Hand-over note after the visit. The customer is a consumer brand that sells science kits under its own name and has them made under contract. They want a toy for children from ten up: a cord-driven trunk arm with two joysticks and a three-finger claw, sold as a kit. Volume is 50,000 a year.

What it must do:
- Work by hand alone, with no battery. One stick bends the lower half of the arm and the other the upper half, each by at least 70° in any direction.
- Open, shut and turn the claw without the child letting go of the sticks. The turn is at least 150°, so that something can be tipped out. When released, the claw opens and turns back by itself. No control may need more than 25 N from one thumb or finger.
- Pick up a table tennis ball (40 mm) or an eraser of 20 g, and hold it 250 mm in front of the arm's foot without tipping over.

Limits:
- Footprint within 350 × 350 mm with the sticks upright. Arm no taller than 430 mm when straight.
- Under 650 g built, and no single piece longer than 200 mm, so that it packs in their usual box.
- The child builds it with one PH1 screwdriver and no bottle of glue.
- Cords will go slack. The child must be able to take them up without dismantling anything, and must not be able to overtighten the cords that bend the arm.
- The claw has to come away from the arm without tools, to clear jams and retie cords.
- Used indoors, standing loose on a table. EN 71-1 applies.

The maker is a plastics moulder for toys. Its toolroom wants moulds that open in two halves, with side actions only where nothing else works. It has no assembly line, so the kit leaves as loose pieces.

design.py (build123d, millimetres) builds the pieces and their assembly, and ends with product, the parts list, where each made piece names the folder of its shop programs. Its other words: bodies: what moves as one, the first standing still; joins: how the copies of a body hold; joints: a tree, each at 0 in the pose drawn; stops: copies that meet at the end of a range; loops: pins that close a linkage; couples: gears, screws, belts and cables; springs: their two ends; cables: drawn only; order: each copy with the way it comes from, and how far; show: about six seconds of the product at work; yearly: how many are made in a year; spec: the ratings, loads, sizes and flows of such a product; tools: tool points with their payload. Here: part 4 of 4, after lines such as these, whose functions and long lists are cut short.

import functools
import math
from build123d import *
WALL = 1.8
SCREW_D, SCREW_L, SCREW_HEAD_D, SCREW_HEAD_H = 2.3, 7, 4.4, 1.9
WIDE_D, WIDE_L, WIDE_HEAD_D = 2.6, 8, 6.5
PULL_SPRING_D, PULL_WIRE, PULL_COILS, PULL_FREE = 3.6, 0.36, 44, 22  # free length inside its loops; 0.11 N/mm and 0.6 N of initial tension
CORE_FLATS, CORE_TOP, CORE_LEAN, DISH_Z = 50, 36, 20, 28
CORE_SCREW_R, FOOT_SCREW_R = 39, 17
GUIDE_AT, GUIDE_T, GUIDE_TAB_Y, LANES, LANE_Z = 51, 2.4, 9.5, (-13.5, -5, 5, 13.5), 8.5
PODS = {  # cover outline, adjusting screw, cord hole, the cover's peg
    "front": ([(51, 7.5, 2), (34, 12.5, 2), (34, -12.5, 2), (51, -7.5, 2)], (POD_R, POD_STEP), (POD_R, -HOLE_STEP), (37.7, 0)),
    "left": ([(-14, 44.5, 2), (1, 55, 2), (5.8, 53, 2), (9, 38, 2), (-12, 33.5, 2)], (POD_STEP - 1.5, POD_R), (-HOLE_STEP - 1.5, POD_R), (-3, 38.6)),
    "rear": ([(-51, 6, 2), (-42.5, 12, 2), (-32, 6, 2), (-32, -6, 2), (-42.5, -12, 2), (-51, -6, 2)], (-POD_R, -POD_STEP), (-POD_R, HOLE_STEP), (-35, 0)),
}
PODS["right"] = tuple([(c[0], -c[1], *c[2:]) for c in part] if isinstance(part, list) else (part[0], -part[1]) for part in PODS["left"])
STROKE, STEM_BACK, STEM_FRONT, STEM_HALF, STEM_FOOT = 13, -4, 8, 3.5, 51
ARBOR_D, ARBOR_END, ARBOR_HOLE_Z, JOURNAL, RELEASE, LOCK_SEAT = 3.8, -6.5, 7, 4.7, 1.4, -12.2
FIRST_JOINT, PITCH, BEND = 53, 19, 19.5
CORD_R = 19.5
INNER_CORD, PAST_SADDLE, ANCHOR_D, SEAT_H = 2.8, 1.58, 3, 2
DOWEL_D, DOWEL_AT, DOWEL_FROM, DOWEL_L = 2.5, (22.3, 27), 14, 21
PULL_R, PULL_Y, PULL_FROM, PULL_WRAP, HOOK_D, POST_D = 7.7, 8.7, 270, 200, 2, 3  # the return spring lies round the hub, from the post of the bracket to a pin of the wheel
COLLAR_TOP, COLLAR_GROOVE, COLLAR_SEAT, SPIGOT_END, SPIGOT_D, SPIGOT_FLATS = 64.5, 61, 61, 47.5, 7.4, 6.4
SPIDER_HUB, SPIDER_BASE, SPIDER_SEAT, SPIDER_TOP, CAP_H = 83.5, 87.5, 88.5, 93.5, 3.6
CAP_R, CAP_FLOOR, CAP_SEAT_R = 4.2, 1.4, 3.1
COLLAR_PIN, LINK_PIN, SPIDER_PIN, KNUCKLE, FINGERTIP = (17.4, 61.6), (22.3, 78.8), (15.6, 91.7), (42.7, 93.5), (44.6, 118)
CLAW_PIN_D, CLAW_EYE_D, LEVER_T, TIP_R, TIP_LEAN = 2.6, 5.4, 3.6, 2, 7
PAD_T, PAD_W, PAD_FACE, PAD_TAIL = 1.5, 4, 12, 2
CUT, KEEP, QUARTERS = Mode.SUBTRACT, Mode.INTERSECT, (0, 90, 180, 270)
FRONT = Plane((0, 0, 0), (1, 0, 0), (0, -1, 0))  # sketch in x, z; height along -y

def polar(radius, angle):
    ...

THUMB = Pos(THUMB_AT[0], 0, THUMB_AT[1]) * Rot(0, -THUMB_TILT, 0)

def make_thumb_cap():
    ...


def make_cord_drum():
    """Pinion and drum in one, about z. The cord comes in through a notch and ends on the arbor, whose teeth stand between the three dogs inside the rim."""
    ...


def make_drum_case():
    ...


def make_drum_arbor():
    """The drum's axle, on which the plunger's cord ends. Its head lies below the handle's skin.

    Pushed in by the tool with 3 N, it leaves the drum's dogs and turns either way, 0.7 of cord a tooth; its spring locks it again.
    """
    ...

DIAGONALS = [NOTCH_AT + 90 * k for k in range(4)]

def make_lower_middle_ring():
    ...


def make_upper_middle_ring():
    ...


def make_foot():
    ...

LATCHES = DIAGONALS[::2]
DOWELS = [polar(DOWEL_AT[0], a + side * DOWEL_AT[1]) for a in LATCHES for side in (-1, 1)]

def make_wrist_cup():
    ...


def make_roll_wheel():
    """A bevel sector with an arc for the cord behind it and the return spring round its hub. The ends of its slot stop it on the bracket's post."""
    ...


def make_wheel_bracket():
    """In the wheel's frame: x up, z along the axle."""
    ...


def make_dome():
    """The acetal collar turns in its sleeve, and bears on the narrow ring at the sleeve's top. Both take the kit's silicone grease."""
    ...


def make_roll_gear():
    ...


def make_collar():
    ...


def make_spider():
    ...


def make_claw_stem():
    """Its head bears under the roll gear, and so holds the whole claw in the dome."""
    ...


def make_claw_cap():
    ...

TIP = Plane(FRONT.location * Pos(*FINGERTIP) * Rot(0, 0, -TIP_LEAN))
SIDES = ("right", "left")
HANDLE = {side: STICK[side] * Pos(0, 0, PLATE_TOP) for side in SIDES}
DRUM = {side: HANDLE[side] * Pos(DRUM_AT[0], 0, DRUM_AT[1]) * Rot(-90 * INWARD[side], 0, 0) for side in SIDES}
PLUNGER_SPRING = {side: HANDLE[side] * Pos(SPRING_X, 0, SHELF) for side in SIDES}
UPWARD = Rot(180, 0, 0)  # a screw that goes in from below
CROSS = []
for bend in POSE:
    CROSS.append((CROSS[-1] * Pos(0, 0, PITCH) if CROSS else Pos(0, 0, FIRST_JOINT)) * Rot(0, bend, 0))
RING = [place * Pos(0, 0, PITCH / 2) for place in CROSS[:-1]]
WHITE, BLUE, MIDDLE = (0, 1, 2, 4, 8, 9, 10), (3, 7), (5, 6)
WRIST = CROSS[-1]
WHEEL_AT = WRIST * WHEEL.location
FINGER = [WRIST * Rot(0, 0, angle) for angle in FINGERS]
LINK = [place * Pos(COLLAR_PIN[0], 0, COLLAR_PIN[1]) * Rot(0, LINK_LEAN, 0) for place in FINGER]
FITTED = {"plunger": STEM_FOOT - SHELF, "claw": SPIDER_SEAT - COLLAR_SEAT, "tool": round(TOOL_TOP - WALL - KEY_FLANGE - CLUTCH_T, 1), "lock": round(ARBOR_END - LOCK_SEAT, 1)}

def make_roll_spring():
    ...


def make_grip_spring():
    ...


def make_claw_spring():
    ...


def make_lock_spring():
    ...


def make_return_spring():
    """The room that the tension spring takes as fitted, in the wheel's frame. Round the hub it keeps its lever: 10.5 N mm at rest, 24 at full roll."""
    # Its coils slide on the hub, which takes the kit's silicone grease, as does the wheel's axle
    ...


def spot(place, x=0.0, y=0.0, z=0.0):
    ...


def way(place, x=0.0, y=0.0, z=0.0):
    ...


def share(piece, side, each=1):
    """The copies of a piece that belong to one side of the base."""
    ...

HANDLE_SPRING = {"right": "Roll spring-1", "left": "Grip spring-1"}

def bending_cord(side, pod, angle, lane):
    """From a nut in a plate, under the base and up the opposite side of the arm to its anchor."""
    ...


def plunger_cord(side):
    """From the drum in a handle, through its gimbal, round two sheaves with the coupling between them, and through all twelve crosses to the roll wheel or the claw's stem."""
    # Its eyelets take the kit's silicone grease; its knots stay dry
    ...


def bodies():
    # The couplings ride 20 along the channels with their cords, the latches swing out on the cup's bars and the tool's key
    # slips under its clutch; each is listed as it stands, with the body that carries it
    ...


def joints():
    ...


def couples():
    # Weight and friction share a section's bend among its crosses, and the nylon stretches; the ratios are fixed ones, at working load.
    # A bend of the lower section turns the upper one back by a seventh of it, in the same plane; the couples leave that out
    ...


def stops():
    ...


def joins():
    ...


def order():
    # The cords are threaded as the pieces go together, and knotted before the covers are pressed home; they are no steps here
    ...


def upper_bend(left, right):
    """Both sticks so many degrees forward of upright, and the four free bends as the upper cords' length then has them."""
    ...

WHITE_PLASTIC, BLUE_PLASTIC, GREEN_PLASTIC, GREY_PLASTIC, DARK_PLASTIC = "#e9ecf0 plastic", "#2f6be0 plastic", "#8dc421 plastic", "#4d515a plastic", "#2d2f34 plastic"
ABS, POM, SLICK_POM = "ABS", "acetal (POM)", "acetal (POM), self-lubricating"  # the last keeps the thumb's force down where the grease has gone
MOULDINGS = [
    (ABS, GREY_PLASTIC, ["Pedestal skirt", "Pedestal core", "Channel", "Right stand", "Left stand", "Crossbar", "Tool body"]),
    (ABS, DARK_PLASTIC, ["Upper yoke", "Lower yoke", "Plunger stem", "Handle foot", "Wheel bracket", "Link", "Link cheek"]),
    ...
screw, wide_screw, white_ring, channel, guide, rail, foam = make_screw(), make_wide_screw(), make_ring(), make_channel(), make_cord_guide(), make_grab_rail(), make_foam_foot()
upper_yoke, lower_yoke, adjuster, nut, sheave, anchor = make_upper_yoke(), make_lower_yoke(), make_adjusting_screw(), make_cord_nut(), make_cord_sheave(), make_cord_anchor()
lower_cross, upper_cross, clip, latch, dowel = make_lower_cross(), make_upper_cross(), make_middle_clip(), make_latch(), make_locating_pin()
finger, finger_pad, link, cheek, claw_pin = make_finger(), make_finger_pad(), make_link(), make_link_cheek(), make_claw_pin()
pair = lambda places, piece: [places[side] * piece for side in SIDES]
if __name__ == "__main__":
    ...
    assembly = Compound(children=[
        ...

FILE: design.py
        *pair({side: HANDLE[side] * THUMB for side in SIDES}, make_thumb_cap()),  # Thumb cap
        PLUNGER_SPRING["right"] * make_roll_spring(),  # Roll spring-1
        PLUNGER_SPRING["left"] * make_grip_spring(),  # Grip spring-1
        *pair(DRUM, make_cord_drum()),  # Cord drum
        *pair(DRUM, make_drum_case()),  # Drum case
        *pair(DRUM, make_drum_arbor()),  # Drum arbor
        *pair({side: DRUM[side] * Pos(0, 0, LOCK_SEAT) for side in SIDES}, make_lock_spring()),  # Lock spring
        make_foot(),  # Foot-1
        *[Pos(*polar(FOOT_SCREW_R, a), DISH_Z - WALL) * UPWARD * screw for a in DIAGONALS[::2]],  # Foot screw
        *[place * lower_cross for place in CROSS[:6]],  # Lower cross
        *[place * upper_cross for place in CROSS[6:]],  # Upper cross
        *[RING[k] * white_ring for k in WHITE],  # Ring
        *[RING[k] * white_ring for k in BLUE],  # Blue ring
        RING[MIDDLE[0]] * make_lower_middle_ring(),  # Lower middle ring-1
        RING[MIDDLE[1]] * make_upper_middle_ring(),  # Upper middle ring-1
        *[CROSS[6] * Rot(0, 0, a) * clip for a in DIAGONALS],  # Middle clip
        *[place * Rot(0, 0, a) * Pos(CORD_R, 0, SEAT_H) * anchor for place in (RING[MIDDLE[0]], WRIST * Pos(0, 0, PITCH / 2)) for a in QUARTERS],  # Cord anchor
        WRIST * make_wrist_cup(),  # Wrist cup-1
        *[WRIST * Pos(*at, DOWEL_FROM) * dowel for at in DOWELS],  # Locating pin
        *[WRIST * Rot(0, 0, a) * latch for a in LATCHES],  # Latch
        WHEEL_AT * make_wheel_bracket(),  # Wheel bracket-1
        WHEEL_AT * make_roll_wheel(),  # Roll wheel-1
        WHEEL_AT * make_return_spring(),  # Return spring-1
        WRIST * make_dome(),  # Dome-1
        WRIST * make_roll_gear(),  # Roll gear-1
        WRIST * make_collar(),  # Collar-1
        WRIST * make_claw_stem(),  # Claw stem-1
        WRIST * Pos(0, 0, COLLAR_SEAT) * make_claw_spring(),  # Claw spring-1
        WRIST * make_spider(),  # Spider-1
        WRIST * make_claw_cap(),  # Claw cap-1
        WRIST * Pos(0, 0, SPIDER_TOP + CAP_FLOOR) * screw,  # Claw screw-1
        *[place * link for place in LINK],  # Link
        *[place * cheek for place in LINK],  # Link cheek
        *[place * finger for place in FINGER],  # Finger
        *[place * TIP.location * finger_pad for place in FINGER],  # Finger pad
        *[place * FRONT.location * Pos(*at) * claw_pin for at in (SPIDER_PIN, COLLAR_PIN) for place in FINGER],  # Claw pin
    ])

product = {
    "name": "Cord-driven trunk arm toy with two joysticks and a claw",
    "yearly": 50000,
    "pieces": {
        **{name: {"folder": name.lower().replace(" ", "_"), "material": material, "finish": finish} for material, finish, names in MOULDINGS for name in names},
        "Return spring": {"bought": f"tension spring {PULL_WIRE} x {PULL_SPRING_D} x {PULL_FREE}, {PULL_COILS} coils, 0.11 N/mm, initial tension 0.6 N, with loops", "material": "spring steel", "finish": "zinc steel", "grams": 0.4},
        "Blue ring": {"folder": "ring", "material": ABS, "finish": BLUE_PLASTIC},
        **{f"{place} screw": {"bought": f"TAPPING {SCREW_D}x{SCREW_L}"} for place in ("Core", "Channel", "Crossbar", "Stand", "Yoke", "Foot", "Claw")},
        **{f"{place} screw": {"bought": f"washer-head tapping screw {WIDE_D} x {WIDE_L}, PH1", "material": "steel", "finish": "zinc steel", "grams": 0.5,
                              "threads": [{"male": True, "d": WIDE_D, "pitch": -1, "from": [0, 0, 0], "to": [0, 0, -WIDE_L]}]} for place in ("Pivot", "Handle")},
    },
    "bodies": bodies(),
    "joins": joins(),
    "joints": joints(),
    "stops": stops(),
    "loops": [{"between": [f"finger {k + 1}", f"link {k + 1}"], "at": spot(FINGER[k], LINK_PIN[0], 0, LINK_PIN[1]), "axis": way(FINGER[k], y=1)} for k in range(3)],
    "couples": couples(),
    "springs": [*({"copy": HANDLE_SPRING[side], "from": [f"{side} stick", spot(PLUNGER_SPRING[side])], "to": [f"{side} plunger", spot(PLUNGER_SPRING[side], z=FITTED["plunger"])]} for side in SIDES),
                *({"copy": share("Lock spring", side)[0], "from": [f"{side} stick", spot(DRUM[side], z=LOCK_SEAT)], "to": [f"{side} arbor", spot(DRUM[side], z=ARBOR_END)]} for side in SIDES),
                {"copy": "Claw spring-1", "from": ["claw", spot(WRIST, z=COLLAR_SEAT)], "to": ["spider", spot(WRIST, z=SPIDER_SEAT)]},
                {"copy": "Return spring-1", "from": ["wrist", spot(WHEEL_AT, *polar(PULL_R, PULL_FROM), PULL_Y)], "to": ["roll wheel", spot(WHEEL_AT, *polar(PULL_R, PULL_FROM + PULL_WRAP), PULL_Y)]}],
    # The arm is worked by hand alone: it has no supply, motor, sensor or board, and these cords are its only drive.
    # Each plunger's line is two cords, knotted in the halves of its coupling; knots and the turns on the drums are left out
    "cables": [*(bending_cord(side, pod, angle, lane) for side in SIDES for pod, angle, lane in zip(PODS, QUARTERS, (LANES[2], LANES[0], LANES[1], LANES[3]))), *(plunger_cord(side) for side in SIDES)],
    "tools": [{"on": "Finger pad-1", "at": spot(FINGER[0] * TIP.location, -TIP_R - PAD_T, -PAD_FACE / 2), "payload_kg": 0.02}],
    "order": order(),
    "show": [{"move": upper_bend(25, 30), "seconds": 0.9},
             {"move": {"left plunger": STROKE * 0.8, **upper_bend(25, 30)}, "seconds": 0.6},
             {"move": upper_bend(0, -12), "seconds": 1.1},
             {"move": {"left lean": 30, "right lean": -26, "right plunger": STROKE, **upper_bend(0, 0)}, "seconds": 1.1},
             {"move": {"left lean": -22, "right lean": -20, "right plunger": 0, **upper_bend(14, 14)}, "seconds": 1.4},
             {"move": {"left plunger": 0, **upper_bend(14, 14)}, "seconds": 0.5},
             {"move": dict.fromkeys(["left lean", "right lean", *upper_bend(0, 0)], 0), "seconds": 1}],
    "spec": {"grams": 550, "use": "toy"},
}
